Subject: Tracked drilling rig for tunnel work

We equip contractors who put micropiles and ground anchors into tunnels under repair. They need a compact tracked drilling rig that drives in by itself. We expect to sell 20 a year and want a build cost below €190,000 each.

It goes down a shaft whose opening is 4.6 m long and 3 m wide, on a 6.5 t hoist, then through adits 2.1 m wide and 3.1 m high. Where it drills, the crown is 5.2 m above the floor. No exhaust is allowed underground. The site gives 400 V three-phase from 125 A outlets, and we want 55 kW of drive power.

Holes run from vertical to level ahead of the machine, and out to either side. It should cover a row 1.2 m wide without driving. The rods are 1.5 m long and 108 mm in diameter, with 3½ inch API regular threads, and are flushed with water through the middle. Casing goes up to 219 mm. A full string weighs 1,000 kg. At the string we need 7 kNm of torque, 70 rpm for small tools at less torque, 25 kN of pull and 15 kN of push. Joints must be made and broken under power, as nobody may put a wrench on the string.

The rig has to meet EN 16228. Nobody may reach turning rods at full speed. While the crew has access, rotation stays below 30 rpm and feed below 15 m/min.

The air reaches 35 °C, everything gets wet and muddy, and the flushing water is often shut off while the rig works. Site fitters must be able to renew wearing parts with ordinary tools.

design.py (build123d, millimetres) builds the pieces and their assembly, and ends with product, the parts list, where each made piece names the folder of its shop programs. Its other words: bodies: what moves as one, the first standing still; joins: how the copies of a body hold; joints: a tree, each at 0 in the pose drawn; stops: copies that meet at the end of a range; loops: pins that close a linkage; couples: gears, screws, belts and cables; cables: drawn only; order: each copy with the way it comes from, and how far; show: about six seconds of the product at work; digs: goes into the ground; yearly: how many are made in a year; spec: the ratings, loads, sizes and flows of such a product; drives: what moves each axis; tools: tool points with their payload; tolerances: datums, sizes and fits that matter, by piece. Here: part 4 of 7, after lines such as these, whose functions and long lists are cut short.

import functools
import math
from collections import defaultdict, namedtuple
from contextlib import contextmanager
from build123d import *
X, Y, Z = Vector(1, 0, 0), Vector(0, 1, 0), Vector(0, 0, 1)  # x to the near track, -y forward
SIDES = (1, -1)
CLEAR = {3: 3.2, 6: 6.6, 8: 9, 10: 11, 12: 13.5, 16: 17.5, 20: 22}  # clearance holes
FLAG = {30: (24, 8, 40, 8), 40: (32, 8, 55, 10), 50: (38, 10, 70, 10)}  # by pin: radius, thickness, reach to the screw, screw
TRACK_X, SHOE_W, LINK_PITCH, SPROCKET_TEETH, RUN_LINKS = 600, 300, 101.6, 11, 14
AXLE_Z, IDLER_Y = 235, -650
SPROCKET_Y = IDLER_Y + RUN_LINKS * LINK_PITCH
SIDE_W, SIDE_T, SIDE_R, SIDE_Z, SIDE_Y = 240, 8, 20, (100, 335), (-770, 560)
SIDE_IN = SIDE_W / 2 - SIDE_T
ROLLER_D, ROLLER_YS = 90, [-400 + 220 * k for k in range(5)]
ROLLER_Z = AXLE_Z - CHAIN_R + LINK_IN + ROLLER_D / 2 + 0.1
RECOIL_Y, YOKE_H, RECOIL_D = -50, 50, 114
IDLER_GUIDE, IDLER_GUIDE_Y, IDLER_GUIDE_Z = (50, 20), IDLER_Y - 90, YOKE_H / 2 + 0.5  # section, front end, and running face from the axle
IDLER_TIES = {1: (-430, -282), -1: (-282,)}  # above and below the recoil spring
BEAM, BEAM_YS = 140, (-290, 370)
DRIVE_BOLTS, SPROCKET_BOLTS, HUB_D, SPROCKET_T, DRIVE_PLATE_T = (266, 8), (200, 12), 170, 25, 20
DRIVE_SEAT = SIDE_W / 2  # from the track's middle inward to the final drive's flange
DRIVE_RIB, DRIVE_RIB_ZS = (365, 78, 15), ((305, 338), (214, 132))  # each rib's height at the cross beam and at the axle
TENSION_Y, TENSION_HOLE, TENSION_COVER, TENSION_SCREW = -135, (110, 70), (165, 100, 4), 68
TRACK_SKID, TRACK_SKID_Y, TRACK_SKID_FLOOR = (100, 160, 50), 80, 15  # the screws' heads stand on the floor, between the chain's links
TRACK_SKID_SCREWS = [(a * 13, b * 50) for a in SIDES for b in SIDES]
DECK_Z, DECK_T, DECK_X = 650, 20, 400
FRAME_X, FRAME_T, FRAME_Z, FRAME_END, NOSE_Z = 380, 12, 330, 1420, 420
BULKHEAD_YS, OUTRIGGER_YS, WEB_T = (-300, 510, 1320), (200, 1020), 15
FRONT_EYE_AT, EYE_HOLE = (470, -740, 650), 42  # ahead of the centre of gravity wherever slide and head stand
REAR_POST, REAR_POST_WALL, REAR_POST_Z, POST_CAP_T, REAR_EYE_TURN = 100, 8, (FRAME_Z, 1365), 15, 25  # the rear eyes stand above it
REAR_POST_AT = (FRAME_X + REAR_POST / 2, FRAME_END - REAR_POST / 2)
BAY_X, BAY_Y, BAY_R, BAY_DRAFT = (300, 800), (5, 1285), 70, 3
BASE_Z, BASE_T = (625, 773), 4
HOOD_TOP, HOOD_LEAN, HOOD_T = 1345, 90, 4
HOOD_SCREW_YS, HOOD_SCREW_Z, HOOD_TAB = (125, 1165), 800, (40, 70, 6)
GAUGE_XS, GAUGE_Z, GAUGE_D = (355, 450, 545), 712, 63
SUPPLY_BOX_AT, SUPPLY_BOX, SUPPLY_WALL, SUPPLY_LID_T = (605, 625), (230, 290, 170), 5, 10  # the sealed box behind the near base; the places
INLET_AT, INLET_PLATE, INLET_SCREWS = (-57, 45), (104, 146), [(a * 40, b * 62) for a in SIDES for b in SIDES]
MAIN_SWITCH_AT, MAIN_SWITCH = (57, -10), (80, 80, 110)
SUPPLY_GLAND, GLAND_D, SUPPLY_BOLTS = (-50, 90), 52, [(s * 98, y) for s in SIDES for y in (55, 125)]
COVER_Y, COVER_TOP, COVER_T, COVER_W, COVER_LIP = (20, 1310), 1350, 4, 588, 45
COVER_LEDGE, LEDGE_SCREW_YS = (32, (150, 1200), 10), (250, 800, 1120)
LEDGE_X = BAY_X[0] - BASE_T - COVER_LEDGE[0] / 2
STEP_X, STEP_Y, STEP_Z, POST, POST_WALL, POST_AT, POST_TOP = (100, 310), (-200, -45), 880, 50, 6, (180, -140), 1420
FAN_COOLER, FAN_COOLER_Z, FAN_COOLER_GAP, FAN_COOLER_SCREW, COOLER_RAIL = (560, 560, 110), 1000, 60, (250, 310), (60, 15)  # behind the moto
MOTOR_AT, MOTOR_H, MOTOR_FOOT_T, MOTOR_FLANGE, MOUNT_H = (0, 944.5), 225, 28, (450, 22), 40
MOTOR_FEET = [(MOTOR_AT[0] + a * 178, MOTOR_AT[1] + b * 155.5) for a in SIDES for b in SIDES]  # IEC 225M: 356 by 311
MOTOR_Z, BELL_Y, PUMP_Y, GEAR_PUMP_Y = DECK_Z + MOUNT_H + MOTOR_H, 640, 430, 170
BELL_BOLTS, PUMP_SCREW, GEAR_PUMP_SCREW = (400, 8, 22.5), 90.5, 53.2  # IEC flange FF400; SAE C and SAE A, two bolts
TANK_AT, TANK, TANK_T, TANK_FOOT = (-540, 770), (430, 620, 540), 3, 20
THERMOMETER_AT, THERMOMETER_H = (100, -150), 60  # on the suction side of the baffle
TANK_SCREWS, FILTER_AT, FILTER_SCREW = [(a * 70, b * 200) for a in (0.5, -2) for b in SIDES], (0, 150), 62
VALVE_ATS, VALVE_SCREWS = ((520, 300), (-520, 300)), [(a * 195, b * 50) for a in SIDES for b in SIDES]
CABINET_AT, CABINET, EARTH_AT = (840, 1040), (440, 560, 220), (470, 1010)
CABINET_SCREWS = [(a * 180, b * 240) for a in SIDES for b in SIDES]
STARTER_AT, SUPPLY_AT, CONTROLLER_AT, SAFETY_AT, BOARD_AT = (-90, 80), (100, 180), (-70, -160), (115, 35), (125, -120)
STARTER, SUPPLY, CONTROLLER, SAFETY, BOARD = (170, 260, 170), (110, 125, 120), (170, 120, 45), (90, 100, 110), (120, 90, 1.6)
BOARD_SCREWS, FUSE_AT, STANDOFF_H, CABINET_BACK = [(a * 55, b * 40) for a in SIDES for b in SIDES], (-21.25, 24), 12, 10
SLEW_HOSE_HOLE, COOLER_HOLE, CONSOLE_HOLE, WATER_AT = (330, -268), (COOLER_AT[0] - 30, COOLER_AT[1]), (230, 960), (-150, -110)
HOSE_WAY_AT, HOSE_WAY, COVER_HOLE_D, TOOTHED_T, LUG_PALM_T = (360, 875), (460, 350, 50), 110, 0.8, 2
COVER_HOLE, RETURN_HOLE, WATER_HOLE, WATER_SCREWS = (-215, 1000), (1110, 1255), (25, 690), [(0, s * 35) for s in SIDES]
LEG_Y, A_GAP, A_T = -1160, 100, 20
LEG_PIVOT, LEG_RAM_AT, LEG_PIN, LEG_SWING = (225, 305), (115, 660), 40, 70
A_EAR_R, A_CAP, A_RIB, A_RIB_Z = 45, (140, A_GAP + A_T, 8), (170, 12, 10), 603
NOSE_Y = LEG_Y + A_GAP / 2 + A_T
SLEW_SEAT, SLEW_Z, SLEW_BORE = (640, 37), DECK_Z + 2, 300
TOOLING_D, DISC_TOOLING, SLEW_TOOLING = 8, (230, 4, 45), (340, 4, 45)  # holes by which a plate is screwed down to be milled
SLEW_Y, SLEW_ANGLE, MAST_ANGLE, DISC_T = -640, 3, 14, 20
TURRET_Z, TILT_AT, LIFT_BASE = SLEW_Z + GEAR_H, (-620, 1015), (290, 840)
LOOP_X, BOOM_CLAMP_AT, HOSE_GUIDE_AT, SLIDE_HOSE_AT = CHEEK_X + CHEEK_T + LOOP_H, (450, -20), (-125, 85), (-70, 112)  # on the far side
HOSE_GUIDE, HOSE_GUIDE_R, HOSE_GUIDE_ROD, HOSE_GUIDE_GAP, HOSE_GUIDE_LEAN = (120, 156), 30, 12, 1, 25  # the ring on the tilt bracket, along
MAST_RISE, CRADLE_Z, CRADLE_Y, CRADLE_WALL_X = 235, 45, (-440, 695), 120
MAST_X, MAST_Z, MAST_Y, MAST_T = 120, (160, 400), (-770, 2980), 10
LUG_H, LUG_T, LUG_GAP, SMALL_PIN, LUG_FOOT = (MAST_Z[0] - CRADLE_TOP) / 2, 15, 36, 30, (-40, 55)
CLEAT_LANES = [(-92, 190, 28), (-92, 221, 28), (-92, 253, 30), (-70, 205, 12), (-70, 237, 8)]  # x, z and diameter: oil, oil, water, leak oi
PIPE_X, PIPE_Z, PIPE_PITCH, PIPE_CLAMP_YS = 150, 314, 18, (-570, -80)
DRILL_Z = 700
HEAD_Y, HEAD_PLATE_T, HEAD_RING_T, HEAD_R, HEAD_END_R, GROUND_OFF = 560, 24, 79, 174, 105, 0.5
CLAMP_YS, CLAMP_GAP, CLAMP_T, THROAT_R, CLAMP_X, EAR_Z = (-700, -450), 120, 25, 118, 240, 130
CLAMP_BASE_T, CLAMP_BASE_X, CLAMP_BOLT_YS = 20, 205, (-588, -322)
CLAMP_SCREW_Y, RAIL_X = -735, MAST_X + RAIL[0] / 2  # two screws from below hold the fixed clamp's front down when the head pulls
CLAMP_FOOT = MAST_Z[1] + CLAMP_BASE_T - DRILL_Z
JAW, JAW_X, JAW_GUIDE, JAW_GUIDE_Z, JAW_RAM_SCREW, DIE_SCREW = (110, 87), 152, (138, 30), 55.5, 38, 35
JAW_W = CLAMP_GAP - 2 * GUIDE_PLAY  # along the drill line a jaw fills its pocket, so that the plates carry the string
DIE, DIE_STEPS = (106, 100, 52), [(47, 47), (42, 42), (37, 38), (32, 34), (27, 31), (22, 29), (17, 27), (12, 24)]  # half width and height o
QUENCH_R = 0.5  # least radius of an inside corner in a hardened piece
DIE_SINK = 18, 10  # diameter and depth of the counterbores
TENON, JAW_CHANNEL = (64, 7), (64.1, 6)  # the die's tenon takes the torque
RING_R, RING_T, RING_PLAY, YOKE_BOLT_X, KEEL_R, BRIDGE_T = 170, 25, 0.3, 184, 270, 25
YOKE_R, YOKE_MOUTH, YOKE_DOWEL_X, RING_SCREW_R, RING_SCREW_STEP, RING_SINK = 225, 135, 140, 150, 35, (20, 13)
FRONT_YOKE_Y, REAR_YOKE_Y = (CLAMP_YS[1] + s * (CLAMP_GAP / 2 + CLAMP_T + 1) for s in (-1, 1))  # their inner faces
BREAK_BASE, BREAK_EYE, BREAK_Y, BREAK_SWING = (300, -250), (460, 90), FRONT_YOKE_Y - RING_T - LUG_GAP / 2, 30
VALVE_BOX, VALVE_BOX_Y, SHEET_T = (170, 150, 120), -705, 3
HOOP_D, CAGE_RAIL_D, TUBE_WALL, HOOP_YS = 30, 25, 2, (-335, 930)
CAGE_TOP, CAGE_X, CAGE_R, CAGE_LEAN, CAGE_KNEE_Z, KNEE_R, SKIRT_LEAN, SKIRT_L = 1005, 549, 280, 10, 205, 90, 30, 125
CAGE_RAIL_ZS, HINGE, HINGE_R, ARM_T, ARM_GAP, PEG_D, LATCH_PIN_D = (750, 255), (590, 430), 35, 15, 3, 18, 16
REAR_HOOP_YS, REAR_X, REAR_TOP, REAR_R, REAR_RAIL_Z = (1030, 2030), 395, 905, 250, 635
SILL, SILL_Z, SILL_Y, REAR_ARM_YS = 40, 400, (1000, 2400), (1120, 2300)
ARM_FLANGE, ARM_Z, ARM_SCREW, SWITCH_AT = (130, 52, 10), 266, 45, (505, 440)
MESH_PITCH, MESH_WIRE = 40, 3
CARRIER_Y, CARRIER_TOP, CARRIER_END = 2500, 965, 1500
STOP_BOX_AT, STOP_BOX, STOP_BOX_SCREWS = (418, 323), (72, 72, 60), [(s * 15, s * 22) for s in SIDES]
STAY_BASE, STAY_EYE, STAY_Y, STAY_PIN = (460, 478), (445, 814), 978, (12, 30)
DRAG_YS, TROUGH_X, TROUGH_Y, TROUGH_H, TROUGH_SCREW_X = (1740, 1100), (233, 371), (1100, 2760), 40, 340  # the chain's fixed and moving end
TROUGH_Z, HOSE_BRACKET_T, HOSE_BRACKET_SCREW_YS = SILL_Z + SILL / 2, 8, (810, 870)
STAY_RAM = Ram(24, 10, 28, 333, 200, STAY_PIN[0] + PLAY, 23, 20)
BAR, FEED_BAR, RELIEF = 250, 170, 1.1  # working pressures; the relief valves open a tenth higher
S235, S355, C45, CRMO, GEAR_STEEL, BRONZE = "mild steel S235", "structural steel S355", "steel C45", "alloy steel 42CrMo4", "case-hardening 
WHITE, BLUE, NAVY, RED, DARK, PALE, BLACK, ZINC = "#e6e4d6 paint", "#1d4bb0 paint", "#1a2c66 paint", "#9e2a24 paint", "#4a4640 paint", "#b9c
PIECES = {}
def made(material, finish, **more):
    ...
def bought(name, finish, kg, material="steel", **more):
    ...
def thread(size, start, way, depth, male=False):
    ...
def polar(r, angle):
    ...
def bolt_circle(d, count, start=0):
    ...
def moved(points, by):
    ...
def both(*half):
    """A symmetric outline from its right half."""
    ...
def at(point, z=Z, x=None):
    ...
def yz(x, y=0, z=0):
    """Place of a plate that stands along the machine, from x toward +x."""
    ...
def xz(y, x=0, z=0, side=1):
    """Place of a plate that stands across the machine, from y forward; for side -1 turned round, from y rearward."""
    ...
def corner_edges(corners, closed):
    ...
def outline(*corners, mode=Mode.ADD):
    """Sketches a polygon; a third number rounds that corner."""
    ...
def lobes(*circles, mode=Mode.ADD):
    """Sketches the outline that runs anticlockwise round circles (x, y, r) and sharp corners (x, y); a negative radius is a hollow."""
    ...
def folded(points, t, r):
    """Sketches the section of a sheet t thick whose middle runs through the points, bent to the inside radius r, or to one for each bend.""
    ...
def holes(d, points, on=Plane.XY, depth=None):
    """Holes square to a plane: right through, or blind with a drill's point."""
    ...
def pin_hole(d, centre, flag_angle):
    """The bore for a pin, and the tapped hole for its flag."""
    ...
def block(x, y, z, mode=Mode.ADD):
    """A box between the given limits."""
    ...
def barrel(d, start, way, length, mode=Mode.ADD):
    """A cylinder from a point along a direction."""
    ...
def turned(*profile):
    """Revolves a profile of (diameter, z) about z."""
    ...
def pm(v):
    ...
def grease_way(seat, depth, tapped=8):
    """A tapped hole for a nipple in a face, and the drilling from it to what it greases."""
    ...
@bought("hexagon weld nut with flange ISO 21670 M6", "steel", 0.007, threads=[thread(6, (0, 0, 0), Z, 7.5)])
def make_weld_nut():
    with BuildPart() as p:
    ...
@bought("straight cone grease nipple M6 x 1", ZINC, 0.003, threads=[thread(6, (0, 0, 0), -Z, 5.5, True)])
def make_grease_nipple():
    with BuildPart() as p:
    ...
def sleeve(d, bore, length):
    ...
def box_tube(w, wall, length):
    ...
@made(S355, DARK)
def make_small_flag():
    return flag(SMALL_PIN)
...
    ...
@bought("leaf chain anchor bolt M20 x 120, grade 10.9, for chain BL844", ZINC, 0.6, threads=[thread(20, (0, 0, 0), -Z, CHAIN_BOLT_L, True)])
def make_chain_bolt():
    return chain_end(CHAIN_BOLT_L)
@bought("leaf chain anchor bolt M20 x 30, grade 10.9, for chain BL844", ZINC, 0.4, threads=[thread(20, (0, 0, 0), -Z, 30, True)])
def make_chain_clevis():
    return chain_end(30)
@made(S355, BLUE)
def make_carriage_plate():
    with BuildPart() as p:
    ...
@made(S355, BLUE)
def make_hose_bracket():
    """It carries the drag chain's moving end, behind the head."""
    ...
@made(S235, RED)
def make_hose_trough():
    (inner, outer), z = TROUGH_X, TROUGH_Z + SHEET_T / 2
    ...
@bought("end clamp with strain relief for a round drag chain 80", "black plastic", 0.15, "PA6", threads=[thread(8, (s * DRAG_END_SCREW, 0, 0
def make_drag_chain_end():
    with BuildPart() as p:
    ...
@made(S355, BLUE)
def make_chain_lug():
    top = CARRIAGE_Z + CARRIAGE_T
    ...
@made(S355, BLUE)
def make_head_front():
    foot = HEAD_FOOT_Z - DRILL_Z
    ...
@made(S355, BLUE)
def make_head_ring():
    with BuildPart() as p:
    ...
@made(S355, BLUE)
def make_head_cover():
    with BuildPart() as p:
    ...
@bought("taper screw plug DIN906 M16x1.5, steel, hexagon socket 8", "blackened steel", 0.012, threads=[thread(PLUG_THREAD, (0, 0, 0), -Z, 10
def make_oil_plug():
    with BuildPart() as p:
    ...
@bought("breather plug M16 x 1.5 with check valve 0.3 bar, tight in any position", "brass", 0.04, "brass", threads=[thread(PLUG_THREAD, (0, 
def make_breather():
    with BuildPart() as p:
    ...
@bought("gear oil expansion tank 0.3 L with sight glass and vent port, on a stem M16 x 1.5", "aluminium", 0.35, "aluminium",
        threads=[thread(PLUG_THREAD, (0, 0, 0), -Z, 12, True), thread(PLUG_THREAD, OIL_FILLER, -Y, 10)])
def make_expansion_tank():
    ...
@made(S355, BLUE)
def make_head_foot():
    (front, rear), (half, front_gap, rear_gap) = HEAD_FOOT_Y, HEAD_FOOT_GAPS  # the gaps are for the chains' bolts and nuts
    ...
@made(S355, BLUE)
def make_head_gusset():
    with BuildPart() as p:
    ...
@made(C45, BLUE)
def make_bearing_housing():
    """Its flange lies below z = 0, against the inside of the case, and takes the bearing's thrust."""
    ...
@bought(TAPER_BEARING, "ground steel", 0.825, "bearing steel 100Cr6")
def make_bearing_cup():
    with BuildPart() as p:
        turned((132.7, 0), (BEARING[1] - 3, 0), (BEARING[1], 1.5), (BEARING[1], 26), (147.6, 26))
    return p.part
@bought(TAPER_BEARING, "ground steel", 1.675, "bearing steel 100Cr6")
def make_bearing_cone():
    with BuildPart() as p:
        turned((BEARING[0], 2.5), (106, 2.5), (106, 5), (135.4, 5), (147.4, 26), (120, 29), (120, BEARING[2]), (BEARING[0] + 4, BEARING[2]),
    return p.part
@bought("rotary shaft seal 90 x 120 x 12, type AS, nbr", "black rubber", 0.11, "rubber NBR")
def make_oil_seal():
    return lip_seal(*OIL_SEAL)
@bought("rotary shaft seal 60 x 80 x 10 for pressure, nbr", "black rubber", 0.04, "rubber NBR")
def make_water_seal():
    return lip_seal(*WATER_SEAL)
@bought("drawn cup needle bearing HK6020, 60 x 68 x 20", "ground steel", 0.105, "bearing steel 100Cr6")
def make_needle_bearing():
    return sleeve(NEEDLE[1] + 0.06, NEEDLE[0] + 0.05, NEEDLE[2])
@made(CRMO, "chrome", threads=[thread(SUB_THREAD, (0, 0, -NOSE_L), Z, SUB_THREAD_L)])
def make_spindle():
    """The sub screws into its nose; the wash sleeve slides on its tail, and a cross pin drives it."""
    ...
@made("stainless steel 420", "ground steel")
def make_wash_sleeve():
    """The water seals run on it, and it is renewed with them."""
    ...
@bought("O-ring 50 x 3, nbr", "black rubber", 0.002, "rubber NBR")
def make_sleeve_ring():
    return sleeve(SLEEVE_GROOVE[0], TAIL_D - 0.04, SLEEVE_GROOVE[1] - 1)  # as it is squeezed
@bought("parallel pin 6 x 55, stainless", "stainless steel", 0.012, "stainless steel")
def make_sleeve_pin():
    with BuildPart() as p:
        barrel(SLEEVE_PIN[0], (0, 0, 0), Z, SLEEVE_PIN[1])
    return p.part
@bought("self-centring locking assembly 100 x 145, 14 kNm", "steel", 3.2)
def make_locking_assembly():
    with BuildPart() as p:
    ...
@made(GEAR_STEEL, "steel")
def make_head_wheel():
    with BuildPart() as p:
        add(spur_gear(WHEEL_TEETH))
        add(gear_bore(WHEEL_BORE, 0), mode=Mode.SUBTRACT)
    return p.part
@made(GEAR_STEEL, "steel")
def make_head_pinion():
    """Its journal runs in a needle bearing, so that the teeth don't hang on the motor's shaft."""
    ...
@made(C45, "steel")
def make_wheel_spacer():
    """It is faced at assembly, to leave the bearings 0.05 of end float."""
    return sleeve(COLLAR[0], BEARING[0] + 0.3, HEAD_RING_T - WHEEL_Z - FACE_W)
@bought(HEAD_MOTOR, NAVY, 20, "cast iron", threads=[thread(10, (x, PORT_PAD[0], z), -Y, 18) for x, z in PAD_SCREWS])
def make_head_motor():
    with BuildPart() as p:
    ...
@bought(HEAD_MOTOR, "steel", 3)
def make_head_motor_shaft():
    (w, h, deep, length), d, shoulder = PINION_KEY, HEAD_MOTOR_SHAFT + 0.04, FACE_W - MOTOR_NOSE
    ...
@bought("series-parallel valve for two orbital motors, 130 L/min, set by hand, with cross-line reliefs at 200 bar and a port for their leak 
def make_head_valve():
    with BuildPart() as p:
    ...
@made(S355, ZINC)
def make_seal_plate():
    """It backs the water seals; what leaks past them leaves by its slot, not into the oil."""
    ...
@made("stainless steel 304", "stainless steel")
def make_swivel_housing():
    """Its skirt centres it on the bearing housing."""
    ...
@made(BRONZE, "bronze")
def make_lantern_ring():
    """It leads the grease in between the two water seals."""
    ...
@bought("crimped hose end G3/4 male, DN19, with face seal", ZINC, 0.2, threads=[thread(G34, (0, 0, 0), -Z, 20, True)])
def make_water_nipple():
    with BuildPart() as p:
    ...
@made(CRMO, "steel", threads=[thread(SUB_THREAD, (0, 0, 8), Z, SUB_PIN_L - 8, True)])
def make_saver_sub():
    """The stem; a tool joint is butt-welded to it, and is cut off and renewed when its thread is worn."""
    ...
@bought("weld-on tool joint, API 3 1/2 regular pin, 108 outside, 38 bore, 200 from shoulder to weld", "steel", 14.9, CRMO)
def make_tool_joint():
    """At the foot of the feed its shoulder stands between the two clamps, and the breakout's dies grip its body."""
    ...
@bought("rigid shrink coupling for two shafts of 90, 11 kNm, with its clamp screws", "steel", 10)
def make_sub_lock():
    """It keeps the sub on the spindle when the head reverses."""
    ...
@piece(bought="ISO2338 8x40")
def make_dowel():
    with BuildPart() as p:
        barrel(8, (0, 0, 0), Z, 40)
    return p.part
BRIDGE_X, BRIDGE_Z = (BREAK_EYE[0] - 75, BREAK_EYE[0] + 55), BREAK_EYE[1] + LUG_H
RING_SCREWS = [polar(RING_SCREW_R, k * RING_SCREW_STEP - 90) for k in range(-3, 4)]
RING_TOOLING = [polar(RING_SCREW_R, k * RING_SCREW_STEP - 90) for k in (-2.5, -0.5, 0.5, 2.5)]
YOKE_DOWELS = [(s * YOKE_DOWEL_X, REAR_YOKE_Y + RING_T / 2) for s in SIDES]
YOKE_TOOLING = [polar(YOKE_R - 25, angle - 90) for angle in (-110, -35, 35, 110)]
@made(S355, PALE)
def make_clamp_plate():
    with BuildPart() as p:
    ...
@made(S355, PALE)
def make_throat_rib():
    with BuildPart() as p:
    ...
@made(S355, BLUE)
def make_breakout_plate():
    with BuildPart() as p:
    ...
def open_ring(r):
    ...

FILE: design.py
@made(BRONZE, "bronze")
def make_breakout_ring():
    """The breakout clamp turns on two of them; they are screwed on, to be renewed."""
    with BuildPart() as p:
        add(open_ring(RING_R))
        with Locations(*[(x, y, RING_T) for x, y in RING_SCREWS]):
            CounterBoreHole(CLEAR[12] / 2, RING_SINK[0] / 2, RING_SINK[1])
        holes(TOOLING_D, RING_TOOLING)
    return p.part


def ring_yoke(seat, lug):
    with BuildPart() as p:
        with BuildSketch():
            lobes((CLAMP_BASE_X, CLAMP_FOOT), (CLAMP_BASE_X, -130), (0, 0, YOKE_R), (-CLAMP_BASE_X, -130), (-CLAMP_BASE_X, CLAMP_FOOT))
            Circle(seat, mode=Mode.SUBTRACT)
            outline(*both((YOKE_MOUTH, 0), (YOKE_MOUTH, 300)), mode=Mode.SUBTRACT)
            if lug:
                lobes((CLAMP_BASE_X, CLAMP_FOOT), (*BREAK_BASE, 34), (CLAMP_BASE_X, -185))
        extrude(amount=RING_T)
        if lug:
            holes(SMALL_PIN, [BREAK_BASE])
        holes(TOOLING_D, YOKE_TOOLING)
        grease_way(Plane((-YOKE_R, 0, RING_T / 2), z_dir=-X), YOKE_R - RING_R + 2)
    return p.part


@made(S355, BLUE)
def make_front_yoke():
    return ring_yoke(RING_R + RING_PLAY, lug=True)


@made(S355, BLUE)
def make_rear_yoke():
    foot = Plane((0, CLAMP_FOOT, RING_T / 2), x_dir=X, z_dir=-Y)
    with BuildPart() as p:
        add(ring_yoke(RING_R + RING_PLAY, lug=False))
        holes(12, [(s * YOKE_BOLT_X, 0) for s in SIDES], foot, 32)
        holes(8, [(s * YOKE_DOWEL_X, 0) for s in SIDES], foot, 24)
    return p.part


@made(S355, BLUE)
def make_breakout_lug():
    with BuildPart() as p:
        with BuildSketch():
            lobes((165, CLAMP_FOOT), (*BREAK_BASE, 30), (200, -185), (165, -185))
        extrude(amount=LUG_T)
        pin_hole(SMALL_PIN, BREAK_BASE, 180)
    return p.part


BRIDGE_Y = (BREAK_Y - LUG_GAP / 2 - LUG_T - 8, CLAMP_YS[1] + CLAMP_GAP / 2 + CLAMP_T)
GUARD_SCREWS = [(BREAK_EYE[0] + s * 22, BREAK_Y) for s in SIDES]


@made(S355, BLUE)
def make_breakout_bridge():
    with BuildPart() as p:
        block(BRIDGE_X, BRIDGE_Y, (0, BRIDGE_T))
        holes(8, GUARD_SCREWS)
    return p.part


@made(S235, "#c0303a paint")
def make_breakout_guard():
    x, t = BREAK_EYE[0] + 68, SHEET_T
    with BuildPart() as p:
        with BuildSketch(Plane.XZ.offset(-BREAK_Y + 41)):
            folded([(BREAK_EYE[0] - 45, t / 2), (x, t / 2), (x, -135)], t, 6)
        extrude(amount=-240)
        fillet(p.edges().filter_by(Axis.X).group_by(Axis.Z)[0], 35)
        holes(CLEAR[8], GUARD_SCREWS)
    return p.part


@made(S355, PALE)
def make_clamp_base():
    end = CLAMP_BOLT_YS[1] + 24
    with BuildPart() as p:
        with BuildSketch():
            outline(*both((CLAMP_BASE_X, MAST_Y[0] - 25, 10), (CLAMP_BASE_X, end, 10), (45, end), (45, end - 30, 10)))
        extrude(amount=CLAMP_BASE_T)
        holes(CLEAR[16], [(s * RAIL_X, y) for s in SIDES for y in CLAMP_BOLT_YS])
        holes(16, [(s * RAIL_X, CLAMP_SCREW_Y) for s in SIDES])
        holes(CLEAR[12], [(s * YOKE_BOLT_X, REAR_YOKE_Y + RING_T / 2) for s in SIDES])
        holes(8, YOKE_DOWELS)
    return p.part


@made(S355, PALE)
def make_jaw_guide():
    with BuildPart() as p:
        block(pm(JAW_GUIDE[1] / 2), pm(CLAMP_GAP / 2), (-JAW_GUIDE[0], 0))
        holes(16, [(0, s * JAW_RAM_SCREW) for s in SIDES], depth=40)
    return p.part


@made(C45, "steel")
def make_jaw():
    with BuildPart() as p:
        block(pm(JAW[0] / 2), pm(JAW_W / 2), (-JAW[1], 0))
        block(pm(JAW_CHANNEL[0] / 2), pm(JAW_W / 2), (-JAW_CHANNEL[1], 0), Mode.SUBTRACT)
        with Locations((0, 0, -JAW_CHANNEL[1])):
            CounterBoreHole(CLEAR[16] / 2, 13, 18)
        holes(10, [(0, s * DIE_SCREW) for s in SIDES], Plane.XY.offset(-JAW_CHANNEL[1]), 28)
    return p.part


@made("tool steel O1", "blackened steel")
def make_jaw_die():
    """Its steps are the teeth: a V of sharp edges along the rod."""
    with BuildPart() as p:
        block(pm(DIE[0] / 2), pm(DIE[1] / 2), (TENON[1], DIE[2]))
        block(pm(TENON[0] / 2), pm(DIE[1] / 2), (0, TENON[1]))
        for half, height in DIE_STEPS:
            block(pm(half), pm(DIE[1] / 2), (height, DIE[2]), Mode.SUBTRACT)
        fillet([e for e in p.edges().filter_by(Axis.Y) if (round(abs(e.center().X)), round(e.center().Z)) in [*DIE_STEPS, (TENON[0] / 2, TENON[1])]], 1)
        with Locations(*[(0, s * DIE_SCREW, DIE_STEPS[-1][1]) for s in SIDES]):
            CounterBoreHole(CLEAR[10] / 2, DIE_SINK[0] / 2, DIE_SINK[1])
        fillet([e for e in p.edges(Select.LAST).filter_by(GeomType.CIRCLE).group_by(Axis.Z)[1] if e.radius > CLEAR[10] / 2 + 1], QUENCH_R)
    return p.part


@made(S235, WHITE)
def make_valve_box():
    """A lid with three skirts, open toward -z and -y."""
    (deep, w, h), t, r = VALVE_BOX, SHEET_T, 4
    with BuildPart() as p:
        with BuildSketch(Plane.XY.offset(-deep)):
            folded(both((w / 2 - t / 2, -h / 2), (w / 2 - t / 2, h / 2 - t / 2)), t, r)
        extrude(amount=deep - t - r - 1)
        with BuildSketch(Plane.YZ):
            folded([(h / 2 - t / 2, -deep), (h / 2 - t / 2, -t / 2), (-h / 2, -t / 2)], t, r)
        extrude(amount=w / 2 - t - r - 1, both=True)
        holes(CLEAR[8], [(s * 30, 0) for s in SIDES])
        with BuildSketch(Plane((0, h / 2, -48), x_dir=X, z_dir=Y)):  # for the hoses
            RectangleRounded(76, 50, 10)
        extrude(amount=-t, mode=Mode.SUBTRACT)
    return p.part


@bought("clamp manifold, 250 bar, with three selector valves 24 V 1.2 A, check valves, a reducing valve for thin casing and a port relief", ZINC, 4.5, threads=[thread(8, (s * 30, 0, 0), -Z, 18) for s in SIDES])
def make_clamp_manifold():
    with BuildPart() as p:
        block(pm(50), pm(35), (-90, 0))
        for s in SIDES:
            barrel(8, (s * 30, 0, 0), -Z, 18, Mode.SUBTRACT)
    return p.part


# Cages: (x, z) of the mast's frame, drawn in the xy plane


def cage_x(z):
    return CAGE_X + (CAGE_TOP - z) * math.tan(math.radians(CAGE_LEAN))


def on_skirt(length):
    return moved([polar(length, -90 - SKIRT_LEAN)], (cage_x(CAGE_KNEE_Z), CAGE_KNEE_Z))[0]


CAGE_RAILS = [*((cage_x(z), z) for z in CAGE_RAIL_ZS), on_skirt(SKIRT_L - 15)]
HOOP = both(on_skirt(SKIRT_L), (cage_x(CAGE_KNEE_Z), CAGE_KNEE_Z, KNEE_R), (CAGE_X, CAGE_TOP, CAGE_R))
REAR_HOOP = both((REAR_X, SILL_Z + SILL / 2), (REAR_X, REAR_TOP, REAR_R))


def hoop(corners):
    path = Wire(corner_edges(corners, False))
    with BuildPart() as p:
        with BuildSketch(Plane(path @ 0, z_dir=path % 0)):
            Circle(HOOP_D / 2)
            Circle(HOOP_D / 2 - TUBE_WALL, mode=Mode.SUBTRACT)
        sweep(path=path)
    return p.part


def cage_rail(span):
    """A tube whose ends are coped to the hoops."""
    with BuildPart() as p:
        barrel(CAGE_RAIL_D, (0, 0, 9), Z, span - 18)
        barrel(CAGE_RAIL_D - 2 * TUBE_WALL, (0, 0, 0), Z, span, Mode.SUBTRACT)
        holes(HOOP_D, [(0, 0), (0, span)], Plane.YZ)
    return p.part


def mesh(corners, span):
    """Wire mesh along a line of the cage's section, between two hoops that stand span apart."""
    path, wire, length = Wire(corner_edges(corners, False)), MESH_WIRE, span - HOOP_D
    across, along = round(path.length / MESH_PITCH), round(length / MESH_PITCH)
    with BuildPart() as rib:
        with BuildSketch(Plane.XY.offset(HOOP_D / 2)):
            folded([c[:2] for c in corners], wire, max((c[2] for c in corners if len(c) > 2), default=wire) - wire / 2)
        extrude(amount=wire)
    spots = [(k + 0.5) / across for k in range(across)]
    bars = [Solid.make_box(wire, wire, length, Plane(path @ u + Z * (HOOP_D / 2) - (path % u) * (wire / 2) + Z.cross(path % u) * (wire / 4), x_dir=path % u, z_dir=Z)) for u in spots]
    with BuildPart() as p:
        add([Pos(0, 0, k * (length - wire) / along) * rib.part for k in range(along + 1)] + bars)
    return p.part


def short_of(a, b):
    """The point on the way from a rail at a toward b where the mesh begins."""
    q = Vector(*a[:2]) + (Vector(*b[:2]) - Vector(*a[:2])).normalized() * (CAGE_RAIL_D / 2)
    return q.X, q.Y


MESH, CAGE_SPAN, REAR_SPAN = "welded wire mesh 40 x 40 x 3, cut and formed", HOOP_YS[1] - HOOP_YS[0], REAR_HOOP_YS[1] - REAR_HOOP_YS[0]
MESH_RED = "#7e302a paint"


@made(S235, RED)
def make_cage_hoop():
    return hoop(HOOP)


@made(S235, RED)
def make_cage_rail():
    return cage_rail(CAGE_SPAN)


@bought(MESH + ", 1235 x 1400", MESH_RED, 6.3)
def make_roof_mesh():
    return mesh(both(short_of(CAGE_RAILS[0], HOOP[2]), HOOP[2]), CAGE_SPAN)


@bought(MESH + ", 1235 x 480", MESH_RED, 2.1)
def make_side_mesh():
    return mesh([short_of(CAGE_RAILS[1], CAGE_RAILS[0]), short_of(*CAGE_RAILS[:2])], CAGE_SPAN)


@bought(MESH + ", 1235 x 135", MESH_RED, 0.55)
def make_skirt_mesh():
    return mesh([short_of(CAGE_RAILS[2], HOOP[1]), HOOP[1], short_of(CAGE_RAILS[1], HOOP[1])], CAGE_SPAN)


def cage_lug(hole):
    def edge(z):
        return cage_x(z) - HOOP_D / 2 / math.cos(math.radians(CAGE_LEAN)), z

    with BuildPart() as p:
        with BuildSketch():
            lobes(edge(HINGE[1] - HINGE_R), edge(HINGE[1] + HINGE_R), (*HINGE, HINGE_R))
        extrude(amount=ARM_T / 2, both=True)
        holes(hole, [HINGE])
    return p.part


@made(S235, RED)
def make_cage_lug():
    return cage_lug(SMALL_PIN + 0.4)


@made(S235, RED)
def make_latch_lug():
    return cage_lug(LATCH_PIN_D + 1)


PEGS = {1: (HINGE[0], HINGE[1] - HINGE_R - PEG_D / 2), -1: (HINGE[0] - HINGE_R - PEG_D / 2, HINGE[1] - 36)}  # the cage rests on the first, and opens to the second
ARM_ROOT, SWITCH_SCREWS = MAST_X + ARM_FLANGE[2], [(a * 16, b * 22) for a in SIDES for b in SIDES]


def cage_arm(side):
    low, high = ARM_Z - 22, ARM_Z + 22
    with BuildPart() as p:
        with BuildSketch():
            outline((ARM_ROOT, low), (400, low, 60), (470, 355, 30), (665, 355, 15), (665, 500, 15), (435, 500, 15), (420, 370, 40), (360, high, 30), (ARM_ROOT, high))
        extrude(amount=ARM_T / 2, both=True)
        holes(PEG_D + 0.3, [PEGS[side]])
        holes(6, moved(STOP_BOX_SCREWS, STOP_BOX_AT))
        if side > 0:
            holes(LATCH_PIN_D + 0.3, [HINGE])
            holes(CLEAR[6], moved(SWITCH_SCREWS, SWITCH_AT))
        else:
            pin_hole(SMALL_PIN, HINGE, 90)
            holes(10, [STAY_BASE])
    return p.part


@made(S355, RED)
def make_cage_arm():
    return cage_arm(-1)


@made(S355, RED)
def make_latch_arm():
    return cage_arm(1)


@made(S235, ZINC)
def make_cage_spacer():
    """It is faced to suit the welded cage."""
    return sleeve(44, SMALL_PIN + 0.5, ARM_GAP + (HOOP_D - ARM_T) / 2 - 0.5)


@made(S355, RED)
def make_cage_peg():
    with BuildPart() as p:
        barrel(PEG_D, (0, 0, 0), Z, 44)
    return p.part


@made(S235, RED)
def make_arm_flange():
    with BuildPart() as p:
        with BuildSketch():
            RectangleRounded(*ARM_FLANGE[:2], 6)
        extrude(amount=ARM_FLANGE[2])
        holes(CLEAR[10], [(s * ARM_SCREW, 0) for s in SIDES])
    return p.part


@bought("ball lock pin 16 x 50, T handle, stainless", "stainless steel", 0.15, "stainless steel 304")
def make_latch_pin():
    d = LATCH_PIN_D - 0.06
    with BuildPart() as p:
        turned((0, -64.5), (d - 5, -64.5), (d, -62), (d, 0), (22, 0), (22, 3), (12, 3), (12, 28.5), (0, 28.5))
        with BuildSketch(Plane.XY.offset(3)):
            SlotOverall(50, 23)
        extrude(amount=20)
    return p.part


@bought("inductive safety switch 24 V 1 W, range 12, with two monitored outputs", "yellow plastic", 0.2, "PA6", threads=[thread(6, (x, y, 0), Z, 14) for x, y in SWITCH_SCREWS])
def make_cage_switch():
    with BuildPart() as p:
        block((-30, 44), pm(30), (0, 24))
        for x, y in SWITCH_SCREWS:
            barrel(6, (x, y, 0), Z, 14, Mode.SUBTRACT)
    return p.part


STOP_STATION = "emergency stop station in a cast box, latching mushroom 40, 2 NC, 24 V 3 A, IP67"


@bought(STOP_STATION, "yellow paint", 0.4, "aluminium")
def make_stop_box():
    w, h, deep = STOP_BOX
    with BuildPart() as p:
        with BuildSketch():
            RectangleRounded(w, h, 6)
        extrude(amount=deep / 2, both=True)
        holes(CLEAR[6], STOP_BOX_SCREWS)
    return p.part


@bought(STOP_STATION, "red plastic", 0.03, "PA6")
def make_stop_mushroom():
    with BuildPart() as p:
        turned((0, 0), (29.5, 0), (29.5, 11), (22, 11), (22, 20), (40, 20), (40, 33), (30, 39), (0, 39))
    return p.part


STAY = "lockable gas spring 10/28, stroke 200, 600 N, with eyes; its brake holds until the release lever is pressed"


@bought(STAY, BLACK, 0.4)
def make_stay_barrel():
    return ram_barrel(STAY_RAM, None)


@bought(STAY, "chrome", 0.28)
def make_stay_rod():  # its release lever is left out
    return ram_rod(STAY_RAM)


@bought("shoulder screw 12 x 30, M10, ISO 7379, 12.9", "blackened steel", 0.05, threads=[thread(10, (0, 0, 0), -Z, 15, True)])
def make_stay_pin():
    d, length = STAY_PIN
    with BuildPart() as p:
        turned((0, -15), (10, -15), (10, 0), (d, 0), (d, length), (18, length), (18, length + 9), (0, length + 9))
        with BuildSketch(Plane.XY.offset(length + 9)):
            RegularPolygon(3, 6, major_radius=False)
        extrude(amount=-5, mode=Mode.SUBTRACT)
    return p.part


@made(S235, RED)
def make_stay_lug():
    with BuildPart() as p:
        with BuildSketch():
            lobes(*[(cage_x(z), z, 12) for z in (CAGE_RAIL_ZS[0] - 70, CAGE_RAIL_ZS[0] + 15)], (*STAY_EYE, 18))
        extrude(amount=ARM_T)
        holes(10, [STAY_EYE])
    return p.part


BEACON_Y, BEACON_SCREWS = HOOP_YS[1] + 60, bolt_circle(130, 3, 90)  # DIN 14620 form B1


@made(S235, RED)
def make_beacon_plate():
    with BuildPart() as p:
        with BuildSketch():
            RectangleRounded(150, 150, 30)
        extrude(amount=4)
        holes(CLEAR[6], BEACON_SCREWS)
        holes(14, [(0, 0)])
    return p.part


@bought("LED warning beacon 24 V 8 W, low dome", "#8a2c26 plastic", 0.4, "PC", threads=[thread(6, (x, y, 0), Z, 14) for x, y in BEACON_SCREWS])
def make_beacon():
    with BuildPart() as p:
        barrel(146, (0, 0, 0), Z, 44)
        fillet(p.edges().group_by(Axis.Z)[-1], 34)
        for x, y in BEACON_SCREWS:
            barrel(6, (x, y, 0), Z, 14, Mode.SUBTRACT)
    return p.part


@made(S235, RED)
def make_rear_hoop():
    return hoop(REAR_HOOP)


@made(S235, RED)
def make_rear_rail():
    return cage_rail(REAR_SPAN)


@bought(MESH + ", 970 x 1090", MESH_RED, 3.7)
def make_rear_roof_mesh():
    return mesh(both((REAR_X, REAR_RAIL_Z + CAGE_RAIL_D / 2), REAR_HOOP[1]), REAR_SPAN)


@bought(MESH + ", 970 x 200", MESH_RED, 0.7)
def make_rear_side_mesh():
    return mesh([REAR_HOOP[0], (REAR_X, REAR_RAIL_Z - CAGE_RAIL_D / 2)], REAR_SPAN)


@made(S235, RED)
def make_cage_sill():
    with BuildPart() as p:
        add(box_tube(SILL, 3, SILL_Y[1] - SILL_Y[0]))
        screws = [(0, y - SILL_Y[0]) for y in REAR_ARM_YS]
        holes(CLEAR[10], screws, Plane.YZ)
        holes(18, screws, Plane.YZ.offset(SILL / 2), SILL / 2)  # the screws' heads pass the outer wall
    return p.part


@bought("ribbed plug for square tube 40 x 3", "black plastic", 0.008, "HDPE")
def make_sill_plug():
    with BuildPart() as p:
        with BuildSketch():
            RectangleRounded(SILL, SILL, 6)
        extrude(amount=3)
        with BuildSketch():
            RectangleRounded(SILL - 5.96, SILL - 5.96, 3)
            Rectangle(SILL - 11, SILL - 11, mode=Mode.SUBTRACT)
        extrude(amount=-12)
    return p.part


@bought("ribbed plug for round tube 30 x 2", "black plastic", 0.004, "HDPE")
def make_hoop_plug():
    bore = HOOP_D - 2 * TUBE_WALL
    with BuildPart() as p:
        turned((0, 3), (HOOP_D - 3, 3), (HOOP_D, 1), (HOOP_D, 0), (bore + 0.04, 0), (bore + 0.04, -10), (bore - 2, -12), (bore - 5, -12), (bore - 5, 0), (0, 0))
    return p.part


@bought("twin pipe clamp 14, DIN 3015-3, on a weld plate", DARK, 0.2)
def make_pipe_clamp():
    with BuildPart() as p:
        block(pm(15), pm(22), (0, 44))
        for s in SIDES:
            barrel(14.2, (-15, s * PIPE_PITCH / 2, PIPE_X - MAST_X), X, 30, Mode.SUBTRACT)
    return p.part


@bought("block clamp for lines 28, 28, 30, 12 and 8, split body on a weld plate", "black plastic", 0.3, "steel and PP")
def make_hose_cleat():
    with BuildPart() as p:
        block((-MAST_IN, 50 - MAST_IN), pm(15), (MAST_Z[0] + MAST_T + 2, MAST_MID - 5))
        for x, z, d in CLEAT_LANES:
            holes(d, [(x, z)], Plane.XZ)
    return p.part


@made(S235, RED)
def make_sill_arm():
    end = REAR_X - SILL / 2
    with BuildPart() as p:
        with BuildSketch():
            outline((ARM_ROOT, ARM_Z - 22), (290, ARM_Z - 22, 40), (end, SILL_Z - 40), (end, SILL_Z + 20), (320, SILL_Z + 20, 15), (255, ARM_Z + 22, 25), (ARM_ROOT, ARM_Z + 22))
        extrude(amount=DISC_T / 2, both=True)
        holes(10, [(SILL_Z, 0)], Plane.YZ.offset(end), 28)
        holes(8, [(TROUGH_SCREW_X, 0)], Plane((0, TROUGH_Z, 0), x_dir=X, z_dir=Y), 16)  # for the hose trough
    return p.part


@made(S235, BLACK)
def make_carrier_post():
    return box_tube(SILL, 3, CARRIER_TOP - ARM_Z + 22)


@made(S355, BLACK)
def make_carrier_bar():
    return box_tube(30, 3, CARRIER_Y - SILL / 2 - CARRIER_END)


# Where each copy stands, what it is joined to, and the order of assembly

PLACES, BODIES, JOINS, STEPS = defaultdict(list), defaultdict(list), [], [[]]
JOINTS, LOOPS, COUPLES, DRIVES, STOPS = [], [], [], [], []

class Link:
    """A body, with the frame that its pieces are placed in."""

    def __init__(self, body, frame=Location()):
        self.body, self.frame = body, frame

    def on(self, place=Location(), body=None):
        return Link(body or self.body, self.frame * place)

    def point(self, *p):
        return [round(v, 3) for v in (self.frame * Pos(*p)).position]

    def way(self, v):
        return [round(c, 6) for c in (self.frame * Pos(v)).position - self.frame.position]

    def add(self, name, place=Location(), **joins):
        PLACES[name].append(self.frame * place)
        copy = f"{name}-{len(PLACES[name])}"
        BODIES[self.body].append(copy)
        JOINS.extend([copy, other, kind] for kind, others in joins.items() for other in ([others] if isinstance(others, str) else others))
        return copy

    def step(self, way, travel, *copies):
        if way is None:
            STEPS[-1].append({"put": list(copies)})
        elif isinstance(way, list):
            STEPS[-1].append({"put": list(copies), "path": [self.way(v) for v in way]})
        else:
            STEPS[-1].append({"put": list(copies), "from": self.way(way), "travel": travel})

    def put(self, name, place=Location(), way=None, travel=300, **joins):
        copy = self.add(name, place, **joins)
        self.step(way, travel, copy)
        return copy

    @contextmanager
    def group(self, name, way=None, travel=500):
        STEPS.append([])
        yield
        steps = STEPS.pop()
        STEPS[0].append({"group": name, "steps": steps})
        self.step(way, travel, "@" + name)

    def bolts(self, d, length, points, plane=Location(), kind="Bolt", way=Z):
        """Hexagon bolts, or socket screws, whose heads bear on a plane."""
        name, seat = f"{kind} M{d}x{length}", self.on(plane)
        PIECES[name] = {"bought": f"{'ISO4017' if kind == 'Bolt' else 'ISO4762'} M{d}x{length}"}
        seat.step(way, length + 15, *[seat.add(name, Pos(*q)) for q in points])

    def screws(self, d, length, points, plane=Location()):
        self.bolts(d, length, points, plane, "Screw")

    def nut(self, d, place, way=Z):
        PIECES[f"Nut M{d}"] = {"bought": f"ISO4032 M{d}"}
        self.on(place).put(f"Nut M{d}", way=way, travel=55)

    def weld_on(self, name, points, plane, sheet):
        """Nuts or tapped pads behind a sheet that is too thin for a thread."""
        seat = self.on(plane)
        seat.step(Z, 15, *[seat.add(name, Pos(*q), weld=sheet) for q in points])

    def nipple(self, hub, size):
        self.on(hub).put("Grease nipple", at((size[0] / 2, 0, size[1] / 2), X), X, 15)

    def pin(self, name, d, face, centre, flag_angle, travel=300, way=Z):
        """A pin with its welded flag, and the screw that keeps it from turning."""
        seat, (_, t, reach, screw) = self.on(face * Pos(*centre) * Rot(0, 0, flag_angle)), FLAG[d]
        with seat.group(f"{name.lower()} {len(PLACES[name]) + 1}", way, travel):
            seat.put({30: "Small flag", 40: "Leg flag", 50: "Boom flag"}[d], way=Z, travel=20, weld=seat.put(name))
        seat.bolts(screw, 20, [(reach, 0)], Pos(0, 0, t))

    def joint(self, name, kind, parent, point, axis, span=None, **more):
        JOINTS.append({"name": name, "type": kind, "on": parent.body, "moves": self.body, "at": self.point(*point), "axis": self.way(axis), **({"range": list(span)} if span else {}), **more})

    def ram(self, name, ram, piece_name, base, eye, up, pusher, way, travel=300):
        """A cylinder from this link to the link that it pushes; gives its barrel and rod."""
        along = Vector(eye) - Vector(base)
        out = along.length - ram.closed
        case = self.on(at(base, up - along * (up.dot(along) / along.dot(along)), along), name + " barrel")
        rod = case.on(Pos(out, 0, 0), name + " rod")
        parts = [case.add(piece_name + " barrel"), rod.add(piece_name + " rod")]
        self.step(way, travel, *parts)
        case.joint(case.body, "hinge", self, (0, 0, 0), Y)
        rod.joint(rod.body, "slide", case, (ram.closed, 0, 0), X, (round(-out, 2), round(ram.stroke - out, 2)))
        LOOPS.append({"between": [rod.body, pusher.body], "at": self.point(*eye), "axis": case.way(Y)})
        RAMS[name] = case
        return parts


RAMS = {}


def drive(joint, by, rated, speed, brake=True, relief=RELIEF):
    """Rated at working pressure and the shortest lever; peak where the relief valve opens."""
    # A cylinder's brake is its load-holding valve
    DRIVES.append({"joint": joint, "by": by, "rated": round(rated), "peak": round(rated * relief), "speed": speed, "brake": brake})


def outward(side, x, y=0, z=0):
    """A plane that looks to the near (1) or far (-1) side."""
    return at((side * x, y, z), X * side, Y * side)


def beside(side, x, t):
    """Place of a plate t thick that stands along the machine, its inner face at x on that side."""
    return yz(x if side > 0 else -x - t)


def under(z):
    """A plane that looks down; its y runs the other way."""
    return at((0, 0, z), -Z, X)


def from_below(points):
    return [(x, -y) for x, y in points]


NAMED = {1: "near", -1: "far"}
chassis = Link("chassis")
turret = Link("turret", Pos(0, SLEW_Y, 0) * Rot(0, 0, SLEW_ANGLE))
boom = turret.on(Pos(0, *TILT_AT) * Rot(MAST_ANGLE, 0, 0), "boom")
bracket = boom.on(body="tilt bracket")
hose_guide = bracket.on(Pos(-LOOP_X, *HOSE_GUIDE_AT) * Rot(-HOSE_GUIDE_LEAN, 0, 0))
cradle = boom.on(Pos(0, 0, MAST_RISE), "cradle")
mast, carriage, cage = cradle.on(body="mast"), cradle.on(body="carriage"), cradle.on(body="cage")
clamps = mast.on(Pos(0, 0, DRILL_Z))
breakout = clamps.on(body="breakout clamp")
head = carriage.on(at((0, HEAD_Y, DRILL_Z), Y, -X))
spindle = head.on(Pos(0, 0, HEAD_PLATE_T), "spindle")


def build_frame():
    """All MAG welded, upside down on the deck."""
    c = chassis
    deck = c.put("Deck", Pos(0, 0, DECK_Z - DECK_T))
    c.put("Slew seat", Pos(0, SLEW_Y, SLEW_Z), -Z, weld=deck)
    sides = {s: c.put(f"{NAMED[s].capitalize()} frame side", way=-Z, weld=deck) for s in SIDES}
    for y in BULKHEAD_YS:
        c.put("Frame bulkhead", xz(y), -Z, weld=[deck, *sides.values()])
    belly = c.put("Belly plate", Pos(0, 0, FRAME_Z), -Z, weld=sides.values())
    with c.group("A-frame", -Y):
        rear = c.put("A frame back", xz(NOSE_Y), weld=[deck, *sides.values()])
        middle, slope = (Vector(*A_WEB[0]) + Vector(*A_WEB[1])) / 2, Vector(*A_WEB[0]) - Vector(*A_WEB[1])
        webs = [c.on(xz(LEG_Y, side=s)).put("A frame web", at(middle, slope.cross(Z), slope), Z * s, weld=rear) for s in SIDES]
        front = c.put("A frame plate", xz(LEG_Y - A_GAP / 2), -Y, weld=webs)
        c.put("A frame cap", Pos(0, LEG_Y, LEG_RAM_AT[1] + A_EAR_R), Z, weld=[front, rear])
        c.put("A frame rib", xz(LEG_Y - A_GAP / 2 - A_T, 0, A_RIB_Z), -Y, weld=front)
    c.put("Nose plate", Pos(0, 0, NOSE_Z - WEB_T), -Z, weld=[rear, *sides.values()])
    beams = [c.put("Cross beam", yz(SIDE_W / 2 - TRACK_X, y, FRAME_Z - BEAM / 2), -Z, weld=[belly, *sides.values()]) for y in BEAM_YS]
    posts = []
    for s in SIDES:
        for y in OUTRIGGER_YS:
            c.put("Outrigger", xz(y, side=s), X * s, 450, weld=[deck, sides[s]])
        c.put("Front eye", xz(FRONT_EYE_AT[1], side=s), X * s, weld=[deck, sides[s]])
        post = c.on(Pos(s * REAR_POST_AT[0], REAR_POST_AT[1], 0))
        with post.group(NAMED[s] + " rear post", Y):
            posts.append(post.put("Rear post", Pos(0, 0, REAR_POST_Z[0]), weld=[deck, sides[s]]))
            cap = post.put("Post cap", Pos(0, 0, REAR_POST_Z[1]), Z, weld=posts[-1])
            post.put("Lifting eye", Rot(0, 0, s * REAR_EYE_TURN) * at((-DISC_T / 2, 0, REAR_POST_Z[1] + POST_CAP_T), X, Z), Z, weld=cap)
        t = c.on(Pos(s * TRACK_X, 0, 0))
        with t.group(f"{NAMED[s]} track frame", X * s):
            cheeks = {-s: t.put(f"{NAMED[-s].capitalize()} track cheek", weld=beams)}
            cheeks[s] = t.put(f"{NAMED[s].capitalize()} track cheek", way=X * s, weld=cheeks[-s])
            shell = list(cheeks.values())
            abutment, _ = [t.put("Track bulkhead", xz(y), -Z, weld=shell) for y in (RECOIL_Y + 15, SIDE_Y[1] - 8)]
            for b in SIDES:
                ties = [t.put("Idler tie", xz(y, 0, AXLE_Z) * Rot(0, 0, 90 - 90 * b), -Z, weld=shell) for y in IDLER_TIES[b]]
                for a in SIDES:
                    end = (a * (SIDE_IN - IDLER_GUIDE[0] / 2), IDLER_GUIDE_Y, AXLE_Z + b * (IDLER_GUIDE_Z + IDLER_GUIDE[1] / 2))
                    t.put("Idler guide", at(end, Y, X), -Y, 750, weld=[cheeks[a], abutment, *ties])
            plate = t.put("Drive plate", Pos(0, SPROCKET_Y, AXLE_Z) * beside(-s, SIDE_W / 2, DRIVE_PLATE_T), -X * s, weld=[cheeks[-s], beams[1]])
        for root_z, axle_z in DRIVE_RIB_ZS:
            root = Vector(-s * (SIDE_W / 2 + DRIVE_PLATE_T), BEAM_YS[1] + BEAM / 2, root_z)
            along = (Vector(root.X, SPROCKET_Y, axle_z) - root).normalized()
            t.put("Drive rib", at(root + Y * (DRIVE_RIB[2] / 2 * abs(along.Z)), X.cross(along) * s, along), Y, 400, weld=[plate, beams[1]])
        wall = c.put("Inner wall", beside(s, BAY_X[0] - BASE_T, BASE_T), Z, weld=deck)
        base = c.put(f"{NAMED[s].capitalize()} base", Location() if s > 0 else Pos(0, sum(BAY_Y), 0) * Rot(0, 0, 180), X * s, 600, weld=[deck, wall])
        for seat, holder in zip(hood_seats(s), (base, base, wall, wall)):
            c.on(Location(seat.offset(-HOOD_T - HOOD_TAB[2]))).put("Hood tab", way=Y, travel=100, weld=holder)
        c.put("Cover ledge", Pos(s * LEDGE_X, 0, COVER_TOP - COVER_T - COVER_LEDGE[2]), Z, weld=wall)
        if s > 0:
            c.weld_on("Screw pad", CABINET_SCREWS, yz(BAY_X[0] - BASE_T, *CABINET_AT) * under(0), wall)
    for s in SIDES:
        c.put("Cooler rail", xz(FRAME_END, 0, FAN_COOLER_Z + s * FAN_COOLER_SCREW[1], -1), Y, weld=posts)
    with c.group("step", Z):
        step = c.put("Step")
        for x in (STEP_X[0], STEP_X[1] - BASE_T):
            c.put("Step leg", yz(x), -Z, weld=[step, deck])
        c.put("Bottle post", Pos(*POST_AT, DECK_Z), Z, weld=[step, deck])


def earth_lug(seat):
    """Lays a lug and its washer on bare metal; gives the plane that bolt or nut bears on."""
    seat.put("Earth lug", way=Z, travel=30)
    seat.put("Toothed washer", Pos(0, 0, LUG_PALM_T), Z, 30)
    return seat.on(Pos(0, 0, LUG_PALM_T + TOOTHED_T))


def build_power_unit():
    c, below = chassis, under(DECK_Z - DECK_T)
    for s, wall in zip(SIDES, ("Inner wall-1", "Inner wall-2")):
        c.put("Edge strip", outward(-s, BASE_T - BAY_X[0], *HOSE_WAY_AT), -X * s, 30, glue=wall)
    c.put("Return bush", yz(BASE_T - BAY_X[0], *RETURN_HOLE), X, 30, press="Inner wall-2")
    tank = c.on(Pos(*TANK_AT, DECK_Z + TANK_FOOT))
    with tank.group("oil tank", Z, 800):
        shell = tank.put("Tank shell")
        ends = [tank.put(name, beside(s, TANK[0] / 2 - TANK_T, TANK_T), X * s, weld=shell) for s, name in zip(SIDES, ("Tank port side", "Tank side"))]
        tank.put("Tank baffle", xz(BAFFLE_Y), Z, TANK[2], weld=[shell, *ends])
        lid = tank.put("Tank lid", Pos(0, 0, TANK[2]), Z, weld=[shell, *ends])
        tank.put("Drain socket", Pos(*THERMOMETER_AT, TANK[2] + 8), Z, 30, weld=lid)
        for y in sorted({y for _, y in TANK_SCREWS}):
            tank.put("Tank foot", Pos(0, y, -TANK_FOOT), -Z, weld=shell)
        for name, port in (("Suction socket", TANK_PORT), ("Drain socket", DRAIN_PORT)):
            tank.put(name, yz(TANK[0] / 2, *port), X, 30, weld=ends[0])
        tank.put("Clean out cover", outward(-1, TANK[0] / 2, *CLEAN_OUT_AT), -X, 30, clamp=ends[1])
        tank.put("Oil thermometer", Pos(*THERMOMETER_AT, TANK[2] + 8 + SOCKET_L), Z, 270)
        tank.put("Return filter", Pos(*FILTER_AT, TANK[2] + 8), Z, 350)
        tank.screws(8, 20, [(s * FILTER_SCREW, 0) for s in SIDES], Pos(*FILTER_AT, TANK[2] + 18))
    c.bolts(12, 35, from_below(moved(TANK_SCREWS, TANK_AT)), below)
    tank.put("Suction valve", yz(TANK[0] / 2 + SOCKET_L, *TANK_PORT), [X * 120, Z * 700])
    tank.put("Leak manifold", yz(TANK[0] / 2 + SOCKET_L, *DRAIN_PORT), [X * 60, Z * 400])
    with c.group("motor and pumps", Z, 800):
        line = c.on(xz(BELL_Y, 0, MOTOR_Z), "pump shaft")
        shaft = line.add("Motor shaft")
        c.step(None, 0, c.add("Motor", Pos(0, 0, MOTOR_Z)), shaft)
        coupling = line.put("Coupling", way=Z, travel=150, press=shaft)
        line.joint("pump shaft", "hinge", c, (0, 0, 0), Z)
        c.step(-Z, 60, *[c.add("Motor mount", Pos(x, y, DECK_Z)) for x, y in MOTOR_FEET])
        for x, y in MOTOR_FEET:
            c.nut(16, Pos(x, y, DECK_Z + MOUNT_H + MOTOR_FOOT_T), [Z * 19, X * math.copysign(100, x)])
        c.put("Bell housing", xz(BELL_Y, 0, MOTOR_Z), -Y)
        c.bolts(16, 60, bolt_circle(*BELL_BOLTS), xz(BELL_Y - 20, 0, MOTOR_Z))
        for x, z in bolt_circle(*BELL_BOLTS):
            c.nut(16, at((x, BELL_Y + MOTOR_FLANGE[1], MOTOR_Z + z), Y))
        for name, y, t, d, length, points in (("Main pump", PUMP_Y, 20, 16, 40, [(s * PUMP_SCREW, 0) for s in SIDES]), ("Gear pump", GEAR_PUMP_Y, 12, 10, 25, [(s * GEAR_PUMP_SCREW, 0) for s in SIDES])):
            rotor = [line.add("Pump shaft", under(BELL_Y - PUMP_Y), press=coupling)] if name == "Main pump" else []
            c.step(-Y, 300, c.add(name, xz(y, 0, MOTOR_Z)), *rotor)
            c.screws(d, length, points, xz(y - t, 0, MOTOR_Z))
    c.bolts(16, 40, from_below(MOTOR_FEET), below)
    earth_lug(c.on(Pos(*EARTH_AT, DECK_Z))).bolts(8, 12, [(0, 0)])
    for centre in VALVE_ATS:
        c.put("Valve bank", Pos(*centre, DECK_Z), Z)
        c.bolts(12, 35, VALVE_SCREWS, Pos(*centre, DECK_Z + 15))
    box = c.on(yz(BAY_X[0], *CABINET_AT))
    with box.group("cabinet", Y, 620):
        box.put("Cabinet")
        earth_lug(box.on(at((EARTH_STUD[0], -CABINET[1] / 2, EARTH_STUD[1]), -Y, X))).nut(8, Location())
    box.screws(8, 25, CABINET_SCREWS, Pos(0, 0, CABINET_BACK))
    for name, (size, centre) in DEVICES.items():
        box.put(name, Pos(*centre, CABINET_BACK), Z)
        box.screws(6, 12, device_screws(size, centre), Pos(0, 0, CABINET_BACK + 4))
    box.step(Z, 250, *[box.add("Standoff", Pos(*q, CABINET_BACK)) for q in moved(BOARD_SCREWS, BOARD_AT)])
    box.put("Stop board", Pos(*BOARD_AT, CABINET_BACK + STANDOFF_H), Z)
    box.screws(3, 6, BOARD_SCREWS, Pos(*BOARD_AT, CABINET_BACK + STANDOFF_H + BOARD[2]))
    box.put("Cabinet lid", Pos(0, 0, CABINET[2]), Z, 100)
    box.screws(6, 12, LID_SCREWS, Pos(0, 0, CABINET[2] + 2))
    for x in GAUGE_XS:
        c.on(Location(bay_wall(0, x, GAUGE_Z))).put("Gauge", way=Z, travel=70, clamp="Near base-1")  # its clamp behind the wall is left out
    box = c.on(Location(bay_wall(1, *SUPPLY_BOX_AT)))
    box.put("Supply box", way=Z)
    box.bolts(8, 16, from_below(SUPPLY_BOLTS), under(-BASE_T))
    lid = box.on(Pos(0, 0, SUPPLY_BOX[2] + SUPPLY_LID_T))
    with lid.group("supply lid", Z):
        lid.put("Supply lid", Pos(0, 0, -SUPPLY_LID_T))
        for name, centre in (("Power inlet", INLET_AT), ("Main switch", MAIN_SWITCH_AT)):
            lid.put(name, Pos(*centre), Z)
            lid.screws(6, 16, INLET_SCREWS, Pos(*centre, 8))
    lid.screws(6, 20, SUPPLY_LID_SCREWS)
    c.put("Water valve", Pos(*WATER_AT, DECK_Z), Z)
    c.screws(8, 20, WATER_SCREWS, Pos(*WATER_AT, DECK_Z + 6))


def build_track(s):
    name, t = NAMED[s], chassis.on(Pos(s * TRACK_X, 0, 0))
    idler = t.on(outward(s, 0, IDLER_Y, AXLE_Z), name + " idler")
    wheel = idler.add("Idler wheel")
    t.step(-Y, 750, t.add("Idler yoke", Pos(0, IDLER_Y, AXLE_Z)), wheel)
    t.bolts(20, 45, [(0, AXLE_Z)], xz(RECOIL_Y + 15, side=-1))
    t.step(-Z, 150, *[t.add("Track roller", yz(0, y, ROLLER_Z)) for y in ROLLER_YS])
    for a in SIDES:
        t.bolts(16, 35, [(a * y, ROLLER_Z) for y in ROLLER_YS], outward(a, SIDE_W / 2))
        cover = t.on(outward(a, SIDE_W / 2, TENSION_Y, AXLE_Z))
        cover.put("Tensioner cover", way=Z, travel=60)
        cover.bolts(8, 12, [(v * TENSION_SCREW, 0) for v in SIDES], Pos(0, 0, TENSION_COVER[2]))
    case = t.on(outward(s, -DRIVE_SEAT, SPROCKET_Y, AXLE_Z))
    hub = case.on(body=name + " sprocket")
    by = [case.add("Final drive case"), hub.add("Final drive hub")]
    case.step(Z, 350, *by)
    case.screws(12, 35, bolt_circle(*DRIVE_BOLTS, 22.5), Pos(0, 0, 18))
    sprocket = hub.put("Sprocket", Pos(0, 0, HUB_SEAT), Z)
    hub.screws(12, 45, bolt_circle(*SPROCKET_BOLTS), Pos(0, 0, HUB_SEAT + SPROCKET_T))
    t.put("Track skid", Pos(0, TRACK_SKID_Y, SIDE_Z[1]), [Z * 10, X * (s * 300)])
    t.bolts(8, 25, TRACK_SKID_SCREWS, Pos(0, TRACK_SKID_Y, SIDE_Z[1] + TRACK_SKID_FLOOR), "Screw", [Z * 65, X * (s * 300)])
    chain = t.add("Track", yz(0))
    STEPS[-1].append({"put": [chain], "in_place": "wound"})  # closed by its master pin
    hub.joint(name + " track", "hinge", chassis, (0, 0, DRIVE_SEAT), Z * s)
    idler.joint(name + " idler", "hinge", chassis, (0, 0, 0), Z * s)
    COUPLES.append({"follows": name + " idler", "drive": name + " track", "between": [wheel, sprocket], "belt": chain})
    drive(name + " track", by, 8300, 175)
